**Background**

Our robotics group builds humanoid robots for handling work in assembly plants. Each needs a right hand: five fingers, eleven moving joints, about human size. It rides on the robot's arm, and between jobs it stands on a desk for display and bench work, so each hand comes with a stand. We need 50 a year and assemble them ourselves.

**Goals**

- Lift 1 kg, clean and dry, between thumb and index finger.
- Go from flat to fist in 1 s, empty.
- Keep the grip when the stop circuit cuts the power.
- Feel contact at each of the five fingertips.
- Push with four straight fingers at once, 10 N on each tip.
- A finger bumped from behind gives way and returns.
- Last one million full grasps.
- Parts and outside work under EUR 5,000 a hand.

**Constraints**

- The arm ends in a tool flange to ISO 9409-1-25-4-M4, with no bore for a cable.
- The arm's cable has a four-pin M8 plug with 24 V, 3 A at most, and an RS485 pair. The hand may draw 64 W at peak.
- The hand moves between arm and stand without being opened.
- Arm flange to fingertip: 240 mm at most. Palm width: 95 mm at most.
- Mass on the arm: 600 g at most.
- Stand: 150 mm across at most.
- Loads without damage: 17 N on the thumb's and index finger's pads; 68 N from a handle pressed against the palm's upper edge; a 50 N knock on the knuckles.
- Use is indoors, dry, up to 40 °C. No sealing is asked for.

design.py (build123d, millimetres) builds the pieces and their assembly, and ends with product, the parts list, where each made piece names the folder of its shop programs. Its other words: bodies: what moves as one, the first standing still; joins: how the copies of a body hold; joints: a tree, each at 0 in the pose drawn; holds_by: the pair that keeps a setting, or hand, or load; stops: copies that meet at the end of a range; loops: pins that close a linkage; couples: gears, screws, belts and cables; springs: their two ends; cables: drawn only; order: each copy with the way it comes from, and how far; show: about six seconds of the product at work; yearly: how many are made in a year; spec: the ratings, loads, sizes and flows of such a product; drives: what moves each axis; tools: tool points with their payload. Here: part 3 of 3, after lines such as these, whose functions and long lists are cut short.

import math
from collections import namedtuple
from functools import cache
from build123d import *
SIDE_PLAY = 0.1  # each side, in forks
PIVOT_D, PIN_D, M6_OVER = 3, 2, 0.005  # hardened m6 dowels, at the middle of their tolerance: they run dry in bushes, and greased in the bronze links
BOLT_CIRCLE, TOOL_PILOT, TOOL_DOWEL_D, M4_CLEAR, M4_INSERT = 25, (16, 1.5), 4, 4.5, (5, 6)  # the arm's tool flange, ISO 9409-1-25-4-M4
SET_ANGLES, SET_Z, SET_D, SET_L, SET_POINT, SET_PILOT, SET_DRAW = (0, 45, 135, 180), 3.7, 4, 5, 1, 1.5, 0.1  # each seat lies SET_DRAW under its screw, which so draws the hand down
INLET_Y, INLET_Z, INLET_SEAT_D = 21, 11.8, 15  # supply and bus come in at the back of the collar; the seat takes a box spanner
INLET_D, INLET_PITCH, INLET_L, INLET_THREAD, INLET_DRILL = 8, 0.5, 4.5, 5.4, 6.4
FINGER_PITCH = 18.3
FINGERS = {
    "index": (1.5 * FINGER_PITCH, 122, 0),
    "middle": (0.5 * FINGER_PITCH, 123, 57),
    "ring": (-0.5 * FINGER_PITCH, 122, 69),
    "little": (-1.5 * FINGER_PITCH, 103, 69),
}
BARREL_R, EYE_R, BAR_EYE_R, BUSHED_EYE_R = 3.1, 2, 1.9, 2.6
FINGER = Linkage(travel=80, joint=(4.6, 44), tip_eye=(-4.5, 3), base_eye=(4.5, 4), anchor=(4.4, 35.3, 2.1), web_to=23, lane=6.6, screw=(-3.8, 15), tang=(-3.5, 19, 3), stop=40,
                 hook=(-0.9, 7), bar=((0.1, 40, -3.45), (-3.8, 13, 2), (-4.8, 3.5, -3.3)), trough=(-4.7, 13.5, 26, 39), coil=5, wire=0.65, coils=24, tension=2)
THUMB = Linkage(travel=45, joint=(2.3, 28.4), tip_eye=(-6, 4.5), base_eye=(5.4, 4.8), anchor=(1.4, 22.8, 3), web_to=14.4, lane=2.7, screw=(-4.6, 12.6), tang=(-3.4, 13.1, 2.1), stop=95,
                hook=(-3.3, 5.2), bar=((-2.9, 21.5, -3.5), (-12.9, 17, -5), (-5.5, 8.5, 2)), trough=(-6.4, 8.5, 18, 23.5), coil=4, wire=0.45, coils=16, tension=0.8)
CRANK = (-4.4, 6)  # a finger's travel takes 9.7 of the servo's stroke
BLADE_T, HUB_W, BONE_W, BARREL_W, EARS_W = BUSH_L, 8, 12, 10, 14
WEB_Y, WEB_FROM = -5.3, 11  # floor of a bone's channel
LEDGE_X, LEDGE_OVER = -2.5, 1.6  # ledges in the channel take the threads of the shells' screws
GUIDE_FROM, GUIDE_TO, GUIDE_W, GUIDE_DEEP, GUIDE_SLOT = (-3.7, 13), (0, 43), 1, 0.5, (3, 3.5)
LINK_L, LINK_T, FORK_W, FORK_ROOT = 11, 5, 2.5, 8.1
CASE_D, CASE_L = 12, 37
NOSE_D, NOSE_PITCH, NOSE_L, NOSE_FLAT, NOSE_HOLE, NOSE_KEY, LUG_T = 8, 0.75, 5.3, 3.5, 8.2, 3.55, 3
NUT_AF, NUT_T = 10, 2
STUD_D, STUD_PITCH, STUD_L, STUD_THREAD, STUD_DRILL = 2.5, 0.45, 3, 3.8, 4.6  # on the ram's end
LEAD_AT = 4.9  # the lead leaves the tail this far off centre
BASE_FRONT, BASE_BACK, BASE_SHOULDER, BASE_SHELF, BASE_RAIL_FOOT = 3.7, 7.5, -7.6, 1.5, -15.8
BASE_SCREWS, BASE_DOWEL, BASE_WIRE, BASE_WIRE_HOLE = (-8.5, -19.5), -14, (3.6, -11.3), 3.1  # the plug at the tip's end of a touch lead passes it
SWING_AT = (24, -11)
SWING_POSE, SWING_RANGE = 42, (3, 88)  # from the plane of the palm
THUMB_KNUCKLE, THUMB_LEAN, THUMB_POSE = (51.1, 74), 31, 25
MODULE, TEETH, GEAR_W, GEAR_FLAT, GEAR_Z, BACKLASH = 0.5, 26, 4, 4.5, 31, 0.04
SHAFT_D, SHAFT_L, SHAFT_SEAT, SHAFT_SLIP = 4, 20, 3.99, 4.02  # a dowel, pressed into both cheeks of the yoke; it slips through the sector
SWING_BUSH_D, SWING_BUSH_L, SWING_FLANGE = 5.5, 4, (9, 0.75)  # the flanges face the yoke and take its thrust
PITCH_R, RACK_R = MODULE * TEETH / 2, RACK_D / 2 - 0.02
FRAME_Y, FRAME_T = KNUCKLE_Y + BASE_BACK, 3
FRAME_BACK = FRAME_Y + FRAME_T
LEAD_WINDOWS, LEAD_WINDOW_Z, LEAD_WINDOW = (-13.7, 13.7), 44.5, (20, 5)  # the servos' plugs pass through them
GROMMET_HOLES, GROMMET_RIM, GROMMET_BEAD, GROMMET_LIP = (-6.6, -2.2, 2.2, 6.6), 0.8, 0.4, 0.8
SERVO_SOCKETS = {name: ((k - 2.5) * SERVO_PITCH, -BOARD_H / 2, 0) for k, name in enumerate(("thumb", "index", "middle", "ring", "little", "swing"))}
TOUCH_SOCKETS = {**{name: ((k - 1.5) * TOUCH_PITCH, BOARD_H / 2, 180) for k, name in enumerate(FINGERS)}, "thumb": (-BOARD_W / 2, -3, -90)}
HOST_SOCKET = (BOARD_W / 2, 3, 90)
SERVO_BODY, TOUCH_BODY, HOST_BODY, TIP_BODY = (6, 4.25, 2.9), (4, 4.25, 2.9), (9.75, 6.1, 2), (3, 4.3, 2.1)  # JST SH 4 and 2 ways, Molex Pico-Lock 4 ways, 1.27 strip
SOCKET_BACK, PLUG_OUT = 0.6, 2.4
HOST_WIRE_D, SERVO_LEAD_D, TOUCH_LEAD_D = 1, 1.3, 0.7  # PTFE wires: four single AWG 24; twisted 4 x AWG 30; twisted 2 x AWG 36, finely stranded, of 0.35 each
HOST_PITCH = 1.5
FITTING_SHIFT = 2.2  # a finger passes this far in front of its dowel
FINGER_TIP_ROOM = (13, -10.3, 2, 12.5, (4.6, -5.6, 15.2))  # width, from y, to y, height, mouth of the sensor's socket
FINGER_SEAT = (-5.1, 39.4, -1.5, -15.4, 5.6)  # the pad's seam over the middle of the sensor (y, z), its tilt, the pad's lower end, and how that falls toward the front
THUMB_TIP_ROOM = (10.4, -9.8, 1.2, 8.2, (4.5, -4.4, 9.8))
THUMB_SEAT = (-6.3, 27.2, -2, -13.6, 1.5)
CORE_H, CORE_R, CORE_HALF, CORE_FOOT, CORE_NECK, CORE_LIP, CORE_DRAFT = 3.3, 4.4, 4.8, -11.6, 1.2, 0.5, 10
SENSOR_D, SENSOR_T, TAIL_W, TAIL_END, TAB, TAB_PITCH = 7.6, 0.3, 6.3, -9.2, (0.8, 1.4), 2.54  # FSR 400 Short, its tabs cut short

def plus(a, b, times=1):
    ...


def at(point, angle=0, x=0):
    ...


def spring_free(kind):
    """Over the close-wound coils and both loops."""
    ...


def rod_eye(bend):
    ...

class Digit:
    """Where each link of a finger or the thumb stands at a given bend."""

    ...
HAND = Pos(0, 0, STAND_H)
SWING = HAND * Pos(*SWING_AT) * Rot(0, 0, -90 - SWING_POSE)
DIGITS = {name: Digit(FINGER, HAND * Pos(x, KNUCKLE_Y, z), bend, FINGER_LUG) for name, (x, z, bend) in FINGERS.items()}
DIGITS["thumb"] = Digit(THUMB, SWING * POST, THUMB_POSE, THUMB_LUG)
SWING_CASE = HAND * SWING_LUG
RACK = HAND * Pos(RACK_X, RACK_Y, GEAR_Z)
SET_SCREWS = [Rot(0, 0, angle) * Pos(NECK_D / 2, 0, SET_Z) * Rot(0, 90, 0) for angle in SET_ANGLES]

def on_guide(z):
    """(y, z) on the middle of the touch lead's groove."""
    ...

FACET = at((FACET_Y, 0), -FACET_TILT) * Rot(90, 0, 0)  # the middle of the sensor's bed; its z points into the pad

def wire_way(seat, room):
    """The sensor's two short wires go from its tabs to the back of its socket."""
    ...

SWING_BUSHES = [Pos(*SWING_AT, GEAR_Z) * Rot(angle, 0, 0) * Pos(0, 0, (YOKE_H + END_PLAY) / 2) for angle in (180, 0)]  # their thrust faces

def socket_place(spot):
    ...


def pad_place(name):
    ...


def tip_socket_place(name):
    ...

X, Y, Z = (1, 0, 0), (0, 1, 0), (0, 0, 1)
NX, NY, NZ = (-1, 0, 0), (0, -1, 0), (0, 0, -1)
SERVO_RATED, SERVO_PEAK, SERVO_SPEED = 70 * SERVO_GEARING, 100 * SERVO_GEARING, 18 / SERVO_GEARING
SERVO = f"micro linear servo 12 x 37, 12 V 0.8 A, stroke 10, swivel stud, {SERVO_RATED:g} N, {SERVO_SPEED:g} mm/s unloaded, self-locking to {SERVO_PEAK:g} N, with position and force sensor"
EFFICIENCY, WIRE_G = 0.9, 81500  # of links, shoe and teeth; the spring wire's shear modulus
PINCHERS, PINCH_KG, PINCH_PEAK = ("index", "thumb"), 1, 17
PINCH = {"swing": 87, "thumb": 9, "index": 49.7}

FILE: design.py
def spot(place, *point):
    return [round(v, 4) for v in (place * Pos(*point or (0, 0, 0))).position]


def way(place, direction):
    return [round(v, 5) for v in (place * Pos(*direction)).position - place.position]


def named(piece, *numbers):
    return [f"{piece}-{n}" for n in numbers]


def made(folder, material, finish):
    return {"folder": folder, "material": material, "finish": finish}


def bought(name, material, finish, grams, *threads):
    return {"bought": name, "material": material, "finish": finish, "grams": grams, **({"threads": list(threads)} if threads else {})}


def hardened_pin(d, length):
    return bought(f"hardened dowel pin {d} m6 x {length}, steel, ISO 8734", "hardened steel", "steel", round(0.00617 * d * d * length, 2))


def thread(male, d, pitch, start, end):
    return {"male": male, "d": d, "pitch": pitch, "from": spot(start), "to": spot(end)}


def put(copies, direction, travel):
    return {"put": [copies] if isinstance(copies, str) else copies, "from": direction, "travel": travel}


def group(name, first, *steps):
    return {"group": name, "steps": [{"put": [first] if isinstance(first, str) else first}, *steps]}


def parts_of(name):
    """The copies of one digit, by what they do."""
    n = list(DIGITS).index(name) + 1
    own = (lambda piece: f"Thumb {piece}-1") if name == "thumb" else (lambda piece: f"Finger {piece}-{n}")
    spring = {"ring": "Ring spring-1", "little": "Ring spring-2"}.get(name, f"{name.title()} spring-1")
    return {
        **{piece: own(piece) for piece in ("bone", "tip bone", "bar", "sleeve", "tip", "pad", "rod")},
        **{piece.lower(): f"{piece}-{n}" for piece in ("Servo case", "Servo ram", "Nose nut", "Rod pin", "Touch sensor", "Tip socket", "Tip plug", "Knuckle pin", "Middle pin",
                                                      "Sleeve screw", "Tip screw", "Lead bush")},
        "base": "Thumb post-1" if name == "thumb" else own("base"), "link": "Thumb link-1" if name == "thumb" else f"Pull link-{n}",
        "bar pins": named("Bar pin", 3 * n - 2, 3 * n - 1, 3 * n),
        "base bushes": named("Bush", 4 * n - 3, 4 * n - 2), "tip bushes": named("Bush", 4 * n - 1, 4 * n), "base eye": f"Eye bush-{2 * n - 1}", "tip eye": f"Eye bush-{2 * n}",
        "crank pin": f"Cross pin-{2 * n - 1}", "anchor pin": f"Cross pin-{2 * n}", "spring": spring,
    }


PARTS = {name: parts_of(name) for name in DIGITS}
CARRIER = {name: "thumb base" if name == "thumb" else "palm" for name in DIGITS}


def digit_bodies(name):
    p = PARTS[name]
    return {
        f"{name} first": [p[k] for k in ("bone", "sleeve", "sleeve screw", "knuckle pin", "middle pin", "crank pin", "anchor pin", "spring")] + ["Thumb cover-1", "Sleeve screw-6"] * (name == "thumb"),
        f"{name} tip": [*(p[k] for k in ("tip bone", "tip", "pad", "touch sensor", "tip socket", "tip plug", "tip screw", "tip eye")), *p["tip bushes"]],
        f"{name} bars": [p["bar"], *p["bar pins"]],
        f"{name} link": [p["link"]],
        f"{name} rod": [p[k] for k in ("servo ram", "rod", "rod pin")],
    }


def digit_joins(name):
    p = PARTS[name]
    return [
        *([p[pin], p["bone"], "press"] for pin in ("knuckle pin", "middle pin", "crank pin", "anchor pin")),
        *([pin, p["bar"], "press"] for pin in p["bar pins"]),
        *([bush, p["base"], "press"] for bush in (*p["base bushes"], p["base eye"])), *([bush, p["tip bone"], "press"] for bush in (*p["tip bushes"], p["tip eye"])),
        [p["rod pin"], p["rod"], "press"], [p["touch sensor"], p["tip"], "glue"], [p["tip socket"], p["tip"], "glue"], [p["tip plug"], p["tip socket"], "press"],
        [p["pad"], p["tip"], "snap"],  # a wearing part: its lip grips the core's neck all round
    ]


def digit_joints(name):
    d, p, carrier = DIGITS[name], PARTS[name], CARRIER[name]
    hinge = lambda joint, on, moves, place: {"name": f"{name} {joint}", "type": "hinge", "on": on, "moves": f"{name} {moves}", "at": spot(place), "axis": way(d.base, X)}
    return [
        {**hinge("knuckle", carrier, "first", d.first), "range": [-d.bend, d.kind.travel - d.bend], "holds_by": [p["servo case"], p["servo ram"]]},
        hinge("middle joint", f"{name} first", "tip", d.tip),
        hinge("bar eye", carrier, "bars", d.bar),
        hinge("crank", f"{name} first", "link", d.link),
        {"name": f"{name} stroke", "type": "slide", "on": carrier, "moves": f"{name} rod", "at": spot(d.rod), "axis": way(d.base, Z), "holds_by": [p["servo case"], p["servo ram"]]},
    ]


def digit_loops(name):
    d = DIGITS[name]
    return [{"between": [f"{name} bars", f"{name} tip"], "at": spot(d.tip * at(d.kind.tip_eye)), "axis": way(d.base, X)},
            {"between": [f"{name} link", f"{name} rod"], "at": spot(d.rod), "axis": way(d.base, X)}]


def drive(joint, number, least_arm, mean_arm, spring=0):
    """A servo's torque counts where its arm is shortest, less what the spring takes; its speed over the whole travel."""
    torque = lambda newtons: round((newtons * least_arm * EFFICIENCY - spring) / 1000, 2)
    return {"joint": joint, "by": [f"Servo case-{number}", f"Servo ram-{number}"], "rated": torque(SERVO_RATED), "peak": torque(SERVO_PEAK), "speed": round(math.degrees(SERVO_SPEED / mean_arm))}


def crank_arm(travel):
    """Stroke for each radian, from straight to a bend."""
    return (rod_eye(0)[1] - rod_eye(travel)[1]) / math.radians(travel)


def spring_torque(kind):
    """N mm with which the spring holds a straight digit on its stop."""
    straight, bent = (Digit(kind, Location(), bend, 0).spring_length for bend in (0, 1))
    rate = WIRE_G * kind.wire**4 / (8 * (kind.coil - kind.wire) ** 3 * kind.coils)
    return (kind.tension + rate * (straight - spring_free(kind))) * (bent - straight) / math.radians(1)


def pad_point(name):
    """On the pad's end, over the puck."""
    return spot(pad_place(name) * FACET, 0, 0, 4.5)


def digit_steps(name):
    """Builds one digit on its base, with its servo."""
    d, p, is_thumb = DIGITS[name], PARTS[name], name == "thumb"
    near, far, up = way(d.base, X), way(d.base, NX), way(d.base, Z)
    bushes = lambda pair: [put(pair[0], far, 6), put(pair[1], near, 6)]
    sleeve = [] if is_thumb else [put(p["sleeve"], way(d.first, NZ), 52), put(p["sleeve screw"], far, 6)]
    servo = [p["servo case"], p["servo ram"]]
    if is_thumb:  # servo and rod go in together from the side, the hook behind the rail
        fit_servo = [group("thumb servo", servo, put(p["nose nut"], up, 12), put(p["rod"], up, 12)), put("@thumb servo", far, 20)]
    else:  # the nut is held on the lug, and turned as the nose comes through
        fit_servo = [put(p["nose nut"], NY, 15), put(servo, NZ, 25), put(p["rod"], up, 40), put(p["lead bush"], way(d.base, Y), 8)]
    return [
        group(f"{name} tip bone", p["tip bone"], *bushes(p["tip bushes"]), put(p["tip eye"], far, 6)),
        group(f"{name} ladder", p["bar"], put(p["spring"], way(d.bar, Y), 10), put(p["bar pins"][1], far, 10), put(f"@{name} tip bone", way(d.bar, Y), 12), put(p["bar pins"][2], far, 10)),
        group(f"{name} pad", p["tip"], put(p["tip socket"], way(d.tip, NZ), 18), put(p["touch sensor"], way(pad_place(name), NY), 8), put(p["pad"], way(pad_place(name), NY), 10),
              put(p["tip plug"], way(d.tip, NZ), 18)),
        group(f"{name} drive", p["base"], *bushes(p["base bushes"]), put(p["base eye"], far, 6), *fit_servo),
        group(name, p["bone"], *sleeve, {"put": [f"@{name} ladder"], "path": [way(d.first, move) for move in ((0, -1, 10), (0, 0, 45))]},
              put([p["middle pin"], p["anchor pin"]], far, 18), put(p["link"], way(d.link, NZ), 20), put(p["crank pin"], far, 16),
              put(f"@{name} drive", way(d.base, NZ), 25), put([p["knuckle pin"], p["bar pins"][0], p["rod pin"]], far, 16),
              put(f"@{name} pad", way(d.tip, Z), 25), put(p["tip screw"], far, 10), *(thumb_steps() if is_thumb else [])),
    ]


def thumb_steps():
    d = DIGITS["thumb"]
    return [put("Thumb sleeve-1", way(d.first, X), 18), put("Sleeve screw-6", way(d.first, NY), 8), put("Thumb cover-1", way(d.first, Y), 25), put("Sleeve screw-5", way(d.first, NX), 6),
            put("Swing sector-1", way(SWING, NY), 15), put("@housing front", way(d.base, X), 15), put("Thumb housing back-1", way(d.base, NX), 15), put(named("Housing screw", 1, 2), way(d.base, NX), 18)]


def stretch(body, place, *points):
    """Points of a cable, each with its direction."""
    return [[body, spot(place, *point), way(place, Vector(direction).normalized())] for point, direction in points]


def plug_end(socket, body):
    return stretch("palm", socket_place(socket), ((0, -PLUG_OUT, body[2] / 2), Y))


def through_grommet(lead):
    window, hole = divmod(("swing", "little", "spare", "ring", "middle", "index", "thumb", "thumb touch").index(lead), len(GROMMET_HOLES))
    return stretch("palm", HAND, *(((LEAD_WINDOWS[window] + GROMMET_HOLES[hole], y, LEAD_WINDOW_Z), Y) for y in (FRAME_Y - GROMMET_LIP, FRAME_BACK + GROMMET_LIP)))


def over_swing_axis(rise):
    return [*stretch("thumb base", SWING, ((-4, 5, 45.5 + rise), (0.3, -1, 0.6))), *stretch("palm", HAND, ((SWING_AT[0] - 1, -4, 46.5 + rise), (-0.3, 1, 0)))]


def servo_lead(name):
    tail = (-LEAD_AT, 0, -CASE_L)
    if name == "swing":
        start = stretch("palm", SWING_CASE, (tail, NZ)) + stretch("palm", HAND, ((-35.3, 3, 35), Z), ((-29, 1.5, 42), (1, 0, 0.4)))
    elif name == "thumb":
        start = stretch("thumb base", DIGITS[name].case, (tail, NZ), ((-5.1, -4, -CASE_L - 4), NY), ((-5.3, -8.2, -CASE_L), Z)) + over_swing_axis(0)
    else:
        start = stretch("palm", DIGITS[name].case, (tail, NZ))
        if name == "little":
            start += stretch("palm", HAND, ((-32.8, -3.2, 33.8), Y), ((-32.6, 1.4, 37.5), Z), ((-24, 1.5, 45), X))
    return {"d": SERVO_LEAD_D, "finish": "black plastic", "through": start + through_grommet(name) + plug_end(SERVO_SOCKETS[name], SERVO_BODY)}


def touch_lead(name):
    d, lane = DIGITS[name], (LINK_T + HUB_W) / 4 + SIDE_PLAY / 2
    bow = d.bend / FINGER.travel
    past_knuckle = lambda x: stretch(f"{name} first", d.first, ((x, -2.9, CRANK[1]), NZ)) + stretch(CARRIER[name], d.base * Rot(d.bend / 2, 0, 0), ((x, -BARREL_R - 0.6 - bow, 0), NZ))
    points = stretch(f"{name} tip", tip_socket_place(name), ((0, -PLUG_OUT, TIP_BODY[2] / 2), NY))
    if name == "thumb":  # beside the bar, between the ledges, and down the far side of the post
        points += stretch("thumb first", d.first, ((4.4, -5.2, 25), (-0.2, -0.2, -1)), ((1.2, -5.4, 19.5), (-0.9, 0.1, -1)), ((LEDGE_X + THUMB.lane / 2, WEB_Y + 0.8, THUMB.web_to - 1), NZ)) + past_knuckle(-lane)
        points += stretch("thumb base", d.base, ((-3.8, -3.2, -6), (-0.2, 0.3, -1)), ((-5.1, 0, -17), NZ), ((-5.1, 0, -55), NZ), ((-5.6, -10, -63), NY), ((-5.6, -16.8, -57), Z))
        points += over_swing_axis(1.3) + through_grommet("thumb touch") + stretch("palm", HAND, ((29.5, 15.5, 55), Z), ((30, 16, 69), Z))
    else:  # its slack bows toward the back of the tip as the finger closes; a bead of silicone holds it in the groove
        x, down = BONE_W / 2 - GUIDE_DEEP + TOUCH_LEAD_D / 2 + 0.05, (0, *plus(GUIDE_FROM, GUIDE_TO, -1))
        points += stretch(f"{name} tip", d.tip, ((5.3, -5 + 4.5 * bow, 6.5 + 2 * bow), (0, 0.1 + bow, -1)))
        points += stretch(f"{name} first", d.first, *(((x, *on_guide(z)), down) for z in (37.5 + 5 * bow, GUIDE_FROM[1] + 6)), ((lane + 0.2, -3.5, WEB_FROM), (-0.1, 0, -1))) + past_knuckle(lane)
        points += stretch("palm", d.base, ((BASE_WIRE[0], -3.3, -7), NZ), ((BASE_WIRE[0], 1, BASE_WIRE[1]), Y), ((BASE_WIRE[0], BASE_BACK + FRAME_T, BASE_WIRE[1]), Y))
        if name == "little":
            points += stretch("palm", HAND, ((-25.5, 13, 96), Z), ((-19, 15.5, 108), X))
    return {"d": TOUCH_LEAD_D, "finish": "black plastic", "through": points + plug_end(TOUCH_SOCKETS[name], TOUCH_BODY)}


def sensor_lead(name):
    """From the sensor's tabs to its socket."""
    start, end = wire_way(*((THUMB_SEAT, THUMB_TIP_ROOM) if name == "thumb" else (FINGER_SEAT, FINGER_TIP_ROOM)))
    points = stretch(f"{name} tip", pad_place(name), ((TAB_PITCH / 2, TAB[1] - CORE_H, TAIL_END + 1), Y))
    return {"d": TOUCH_LEAD_D, "finish": "black plastic", "through": points + stretch(f"{name} tip", DIGITS[name].tip, (tuple(start + (end - start) * 0.15), end - start), (tuple(end), end - start))}


def host_wire(number):
    """The inlet's wires rise side by side between the frame and the wall of the wrist."""
    x, back, r = (number - 1.5) * HOST_PITCH, INLET_Y - INLET_L, 3.5 * HOST_WIRE_D
    points = stretch("palm", HAND, ((x, back, INLET_Z), NY), ((x, back - r, INLET_Z + r), Z), ((x - 8, 15, 28), (-0.9, 0, 1)), ((x - 26.5, 15.5, 47), (-0.5, 0, 1)),
                     ((x - 30.2, 15, 64), Z), ((x - 31.5, 15, 74), Z))
    return {"d": HOST_WIRE_D, "finish": "black plastic", "through": points + stretch("palm", socket_place(HOST_SOCKET), ((-x, -PLUG_OUT, HOST_BODY[2] / 2), Y))}


def pose(swing, thumb, *fingers):
    """Joint values from angles that count from straight."""
    return {"thumb swing": swing - SWING_POSE, **{f"{name} knuckle": bend - d.bend for (name, d), bend in zip(DIGITS.items(), (*fingers, thumb))}}


AL6061, AL7075 = "aluminium 6061-T6", "aluminium 7075-T6"
ROD_STEEL, LINK_BRONZE = "stainless steel 303", "phosphor bronze"
GEAR_STEEL = "alloy steel 42CrMo4"  # quenched and tempered as sold; teeth and guide are greased
ANODISED, SHELL_BLACK, PAD_GREY = "black anodised", "#232325 plastic", "#38383a plastic"

product = {
    "name": "Five-finger linkage robot hand, right, on its display stand",
    "yearly": 50,
    "pieces": {
        "Stand": made("stand", "PA12", "#4b4b4e paint"),
        "Wrist coupling": made("wrist_coupling", AL7075, ANODISED),
        "Wrist flange": made("wrist_flange", AL6061, ANODISED),
        "Palm frame": made("palm_frame", AL6061, ANODISED),
        "Front cover": made("front_cover", "resin", "#c9cbd0 plastic"),  # clear resin, frosted by blasting: the servos show faintly through it
        "Back shell": made("back_shell", "resin", "#c9cbd0 plastic"),
        "Palm liner": made("palm_liner", "PA12", SHELL_BLACK),
        "Main board": made("main_board", "FR4", "green"),
        "Lead grommet": made("lead_grommet", "silicone", SHELL_BLACK),
        "Finger base": made("finger_base", AL7075, ANODISED),
        "Finger bone": made("finger_bone", AL7075, ANODISED),
        "Finger tip bone": made("finger_tip_bone", AL7075, ANODISED),
        "Finger bar": made("finger_bar", AL7075, ANODISED),
        "Pull link": made("pull_link", LINK_BRONZE, "black oxide"),
        "Thumb link": made("thumb_link", LINK_BRONZE, "black oxide"),
        "Finger rod": made("finger_rod", ROD_STEEL, "stainless steel"),
        "Thumb rod": made("thumb_rod", ROD_STEEL, "blackened steel"),
        "Finger sleeve": made("finger_sleeve", "PA12", SHELL_BLACK),
        "Finger tip": made("finger_tip", "PA12", SHELL_BLACK),
        "Finger pad": made("finger_pad", "silicone", PAD_GREY),
        **{f"{name.title()} spring": made(f"{name}_spring", "spring steel", "blackened steel") for name in ("index", "middle", "ring", "thumb")},
        "Thumb post": made("thumb_post", AL7075, ANODISED),
        "Thumb housing front": made("thumb_housing_front", "PA12", SHELL_BLACK),
        "Thumb housing back": made("thumb_housing_back", "PA12", SHELL_BLACK),
        "Thumb inlay": made("thumb_inlay", "acrylic", "#303033 plastic"),
        "Thumb bone": made("thumb_bone", AL7075, ANODISED),
        "Thumb sleeve": made("thumb_sleeve", "PA12", SHELL_BLACK),
        "Thumb cover": made("thumb_cover", "PA12", SHELL_BLACK),
        "Thumb bar": made("thumb_bar", AL7075, ANODISED),
        "Thumb tip bone": made("thumb_tip_bone", AL7075, ANODISED),
        "Thumb tip": made("thumb_tip", "PA12", SHELL_BLACK),
        "Thumb pad": made("thumb_pad", "silicone", PAD_GREY),
        "Swing bracket": made("swing_bracket", AL6061, ANODISED),
        "Swing rack": made("swing_rack", GEAR_STEEL, "blackened steel"),
        "Swing sector": made("swing_sector", GEAR_STEEL, "blackened steel"),
        "Set screw": bought("socket set screw M4 x 5, cone point, ISO 4027, 45H", "alloy steel", "blackened steel", 0.35, thread(True, SET_D, 0.7, Pos(), Pos(0, 0, (SET_D - SET_POINT) / 2 - SET_L))),
        "Servo case": bought(SERVO, "stainless steel", "stainless steel", 19, thread(True, NOSE_D, NOSE_PITCH, Pos(), Pos(0, 0, NOSE_L))),
        "Servo ram": bought(SERVO, "stainless steel", "stainless steel", 2, thread(True, STUD_D, STUD_PITCH, Pos(), Pos(0, 0, STUD_L))),
        "Nose nut": bought("thin panel nut M8x0.75, hexagon 10, 2 thick, brass", "brass", "brass", 0.69, thread(False, NOSE_D, NOSE_PITCH, Pos(), Pos(0, 0, NUT_T))),
        **{piece: bought(f"wrapped composite {kind}", "mild steel strip with sintered bronze and PTFE lining", "tin-plated steel", grams) for piece, kind, grams in (
            ("Bush", "bush 3 x 4.5 x 3", 0.2), ("Eye bush", "bush 2 x 3.5 x 3", 0.15), ("Swing bush", "flanged bush 4 x 5.5 x 4, flange 9", 0.55))},
        "Touch sensor": bought("force-sensing resistor FSR 400 Short, 7.6 round, 0.2 to 20 N, with solder tabs", "PET", "black plastic", 0.1),
        "Wrist socket": bought("DC power inlet socket with RS485, circular M8 A, male, 4 pins, front mount M8x0.5, with wires, 24 V 3 A", "brass, nickel plated", "nickel", 4.5,
                               thread(True, INLET_D, INLET_PITCH, Pos(), Pos(0, 0, -INLET_L))),
        "Servo socket": bought("JST SH header SM04B-SRSS-TB, 4 ways, 1 A", "PA6", "white plastic", 0.1),
        "Servo plug": bought("JST SH housing SHR-04V-S with contacts, 1 A", "PBT", "white plastic", 0.05),
        "Touch socket": bought("JST SH header SM02B-SRSS-TB, 2 ways, 1 A", "PA6", "white plastic", 0.07),
        "Touch plug": bought("JST SH housing SHR-02V-S with contacts, 1 A", "PBT", "white plastic", 0.03),
        "Tip socket": bought("strip connector socket 1.27 mm, 2 ways, polarised, 1 A", "PBT", "black plastic", 0.03),
        "Tip plug": bought("strip connector plug 1.27 mm, 2 ways, polarised, 1 A", "PBT", "black plastic", 0.02),
        "Host socket": bought("Molex Pico-Lock header 504050-0491, 4 ways, 3 A", "PA6", "black plastic", 0.2),
        "Host plug": bought("Molex Pico-Lock housing 504051-0401 with contacts, 3 A", "PA6", "black plastic", 0.1),
        "Lead bush": bought("grommet sleeve that grips the lead, silicone tube 3.2 x 0.7, cut to length and slit", "silicone", "black rubber", 0.03),
        "Frame bush": bought("grommet sleeve, silicone tube 4.5 x 2.5, cut to length and slit", "silicone", "black rubber", 0.04),
        "Board spacer": bought("round spacer M2 x 2, bore 2.2, outside 4, nylon", "nylon", "white plastic", 0.03),
        "Dowel": hardened_pin(PIN_D, 5), "Rod pin": hardened_pin(PIN_D, 5), "Bar pin": hardened_pin(PIN_D, HUB_W), "Cross pin": hardened_pin(PIN_D, BONE_W),
        "Knuckle pin": hardened_pin(PIVOT_D, BONE_W), "Middle pin": hardened_pin(PIVOT_D, EARS_W), "Swing shaft": hardened_pin(SHAFT_D, SHAFT_L),
        **{piece: {"bought": size} for piece, size in {
            "Wrist screw": "ISO4762 M3x8", "Cover screw": "ISO4762 M2x10", "Frame screw": "ISO4762 M2x6", "Board screw": "ISO4762 M2x6", "Housing screw": "ISO4762 M2x12",
            "Sleeve screw": "ISO10642 M2x5", "Tip screw": "ISO10642 M2x8", "Insert": "INSERT M2x3", "Stand insert": "INSERT M4x6", "Coupling screw": "ISO4762 M4x8"}.items()},
    },
    "bodies": {
        "palm": ["Stand-1", "Palm frame-1"],
        "thumb base": ["Thumb post-1", "Thumb housing front-1", "Thumb housing back-1", "Thumb inlay-1", "Servo case-5", "Nose nut-5", "Swing sector-1", "Swing shaft-1",
                       *PARTS["thumb"]["base bushes"], PARTS["thumb"]["base eye"], *(copy for piece in ("Insert", "Housing screw") for copy in named(piece, 1, 2))],
        "rack": ["Swing rack-1", "Servo ram-6"],
        **{body: copies for name in DIGITS for body, copies in digit_bodies(name).items()},
    },
    # Rods, rack, nuts and all screws that go into metal are locked with threadlocker
    "joins": [
        *(join for name in DIGITS for join in digit_joins(name)),
        *([pin, "Palm frame-1", "press"] for pin in named("Dowel", *range(1, 6))), *([pin, "Wrist flange-1", "press"] for pin in named("Dowel", 6, 7)),
        *([bush, "Swing bracket-1", "press"] for bush in named("Swing bush", 1, 2)), ["Swing shaft-1", "Thumb post-1", "press"],
        *([PARTS[name]["lead bush"], PARTS[name]["base"], "press"] for name in FINGERS), *([bush, "Palm frame-1", "press"] for bush in named("Frame bush", 1, 2, 3, 4)),
        *([grommet, "Palm frame-1", "snap"] for grommet in named("Lead grommet", 1, 2)),
        *([insert, "Thumb housing front-1", "press"] for insert in named("Insert", 1, 2)), ["Insert-8", "Palm liner-1", "press"],  # melted in with their knurls
        *([insert, "Stand-1", "press"] for insert in named("Stand insert", 1, 2, 3, 4)),
        *([insert, "Front cover-1", "glue"] for insert in named("Insert", *range(3, 8))),  # resin doesn't melt: epoxy keys in the knurls
        ["Thumb inlay-1", "Thumb housing front-1", "glue"],
        *(join for kind, count in (("Servo", 6), ("Touch", 5), ("Host", 1)) for n in range(1, count + 1)
          for join in ([f"{kind} socket-{n}", "Main board-1", "solder"], [f"{kind} plug-{n}", f"{kind} socket-{n}", "press"])),  # plugs hold by their own catch, and pull out by hand
    ],
    # A straight digit rests on its stop, which takes a push on the pad off the servo; the other ends of the ranges are the controller's.
    "joints": [
        {"name": "thumb swing", "type": "hinge", "on": "palm", "moves": "thumb base", "at": spot(SWING, 0, 0, GEAR_Z), "axis": NZ, "range": [end - SWING_POSE for end in SWING_RANGE]},
        {"name": "rack stroke", "type": "slide", "on": "palm", "moves": "rack", "at": spot(RACK), "axis": X, "holds_by": ["Servo case-6", "Servo ram-6"]},
        *(joint for name in DIGITS for joint in digit_joints(name)),
    ],
    "stops": [{"joint": f"{name} knuckle", "at": -d.bend, "between": [PARTS[name]["bone"], PARTS[name]["base"]]} for name, d in DIGITS.items()],
    "loops": [loop for name in DIGITS for loop in digit_loops(name)],
    "couples": [{"follows": "rack stroke", "drive": "thumb swing", "ratio": math.radians(PITCH_R), "between": ["Swing rack-1", "Swing sector-1"]}],
    "springs": [{"copy": PARTS[name]["spring"], "from": [f"{name} bars", spot(d.spring)], "to": [f"{name} first", spot(d.spring, 0, 0, d.spring_length)]} for name, d in DIGITS.items()],
    # Each servo moves its slide, and the hinge through link or rack; it is listed at the hinge
    # In the pinch the pads press 6 to 7 N rated and 9 to 11 N at peak, which the screws then hold: 1 kg takes a friction of 0.8 or 0.55, and dry silicone has about 1. A straight finger's pad presses 4 N rated.
    "drives": [*(drive(f"{name} knuckle", n, crank_arm(1), crank_arm(d.kind.travel), spring_torque(d.kind)) for n, (name, d) in enumerate(DIGITS.items(), 1)),
               drive("thumb swing", 6, PITCH_R, PITCH_R)],
    "tools": [{"on": PARTS[name]["pad"], "at": pad_point(name), "payload_kg": PINCH_KG / len(PINCHERS)} for name in PINCHERS],
    # Supply: 24 V, 3 A from the arm, with its RS485 pair, through the wrist socket and its four wires to the main board and its 3 A fuse; the arm's stop circuit cuts it, and the servos' lead screws then hold the grip.
    # The RS485 pair passes a TVS array, SM712, at the board's socket, ahead of terminator and transceiver.
    # 12 V, 5 A from the board's step-down converter: six servos of 0.8 A peak, each with its own driver, position and force sensor, by a lead of four wires (12 V, ground, TX, RX). No brakes.
    # 3.3 V, 20 mA from the board's regulator: controller, bus transceiver and five touch sensors, each by a two-core lead to a divider and an analogue input.
    # A sensor is soldered to its socket at the bench, before the pad goes on. A touch lead has a plug at each end, and the small one is threaded through base and digit; the thumb's is sleeved where the grommet grips it
    "cables": [*map(host_wire, range(4)), *map(servo_lead, SERVO_SOCKETS), *map(touch_lead, DIGITS), *map(sensor_lead, DIGITS)],
    # The flat on its nose clocks each servo, and so its lead; a rod or the rack is held in line while the ram's swivel stud is screwed home in it.
    "order": [
        group("housing front", "Thumb housing front-1", put(named("Insert", 1, 2), way(SWING, NX), 6), put("Thumb inlay-1", way(SWING, X), 5)),
        *(step for name in DIGITS for step in digit_steps(name)),
        group("swing", "Swing bracket-1", *({"put": [f"Swing bush-{n}"], "path": [way(place, (0, 0, -SWING_BUSH_L)), (0, -15, 0)]} for n, place in enumerate(SWING_BUSHES, 1)),
              put("Nose nut-6", NY, 25), put(["Servo case-6", "Servo ram-6"], NX, 16), put("Swing rack-1", X, 30),
              put("@thumb", NY, 40), put("Swing shaft-1", Z, 22)),
        group("front cover", "Front cover-1", put(named("Insert", *range(3, 8)), Y, 6)),
        group("liner", "Palm liner-1", put("Insert-8", Y, 6)),
        group("stand", "Stand-1", put(named("Stand insert", 1, 2, 3, 4), Z, 8), put("Wrist coupling-1", Z, 6), put(named("Coupling screw", 1, 2, 3, 4), Z, 14)),
        group("board", "Main board-1", put([*named("Servo socket", *range(1, 7)), *named("Touch socket", *range(1, 6)), "Host socket-1"], Y, 6)),
        {"put": ["Wrist flange-1"]}, put("Wrist socket-1", Y, 12),
        put(named("Dowel", 6, 7), Z, 12), put("Palm frame-1", Z, 12), put(named("Wrist screw", 1, 2, 3, 4), NZ, 16), put(named("Dowel", *range(1, 6)), NY, 10),
        put("@swing", NY, 45), put(named("Frame screw", *range(9, 13)), Y, 10),
        {"put": ["@liner"], "path": [(0, -4.6, 0), (0, 0, 120)]}, put("Frame screw-13", Y, 10),
        {"put": ["@front cover"], "path": [(0, -7, 0), (-14, -12, 0), (0, -40, 0)]},
        *({"put": [f"@{name}"], "path": [(0, -FITTING_SHIFT, 0), (0, 0, 110)]} for name in reversed(FINGERS)), put(named("Frame screw", *range(1, 9)), Y, 10),
        put([*named("Frame bush", 1, 2, 3, 4), *named("Lead grommet", 1, 2)], Y, 10),
        put(named("Board spacer", 1, 2, 3, 4), Y, 8), put("@board", Y, 12), put(named("Board screw", 1, 2, 3, 4), Y, 12),
        put(named("Servo plug", *range(1, 7)), NZ, 5), put(named("Touch plug", 1, 2, 3, 4), Z, 5), put("Touch plug-5", X, 5), put("Host plug-1", NX, 6),
        put("Back shell-1", Y, 30), put(named("Cover screw", *range(1, 6)), Y, 20),
        put("@stand", NZ, 10), *(put(f"Set screw-{n}", way(place, Z), 6) for n, place in enumerate(SET_SCREWS, 1)),
    ],
    "show": [
        {"move": pose(8, 0, 0, 0, 0, 0), "seconds": 1.1},
        {"move": pose(86, 0, 25, 20, 15, 10), "seconds": 1.1},
        {"move": pose(*PINCH.values(), 30, 22, 15), "seconds": 0.8},
        {"move": pose(35, 0, 15, 15, 15, 15), "seconds": 0.8},
        {"move": pose(42, 44, 78, 78, 78, 78), "seconds": 1.2},
        {"move": pose(SWING_POSE, THUMB_POSE, *(bend for _, _, bend in FINGERS.values())), "seconds": 1.2},
    ],
    "spec": {
        "grams": 430 + 90, "volts": 24, "watts": 64,
        "mates": [["Wrist coupling-1", f"PCD {BOLT_CIRCLE}"]],
        "loads": [*({"on": PARTS[name]["pad"], "newtons": PINCH_PEAK, "at": pad_point(name), "way": way(pad_place(name) * FACET, NZ)} for name in PINCHERS),
                  {"on": "Front cover-1", "newtons": 4 * PINCH_PEAK, "at": spot(HAND, FINGER_PITCH / 2, -19, 96), "way": Y},  # a handle that four fingers press on the rim
                  {"on": "Finger base-2", "newtons": 50, "at": spot(DIGITS["middle"].base), "way": Y}],  # a knock on the knuckles, which the wrist bears
    },
}
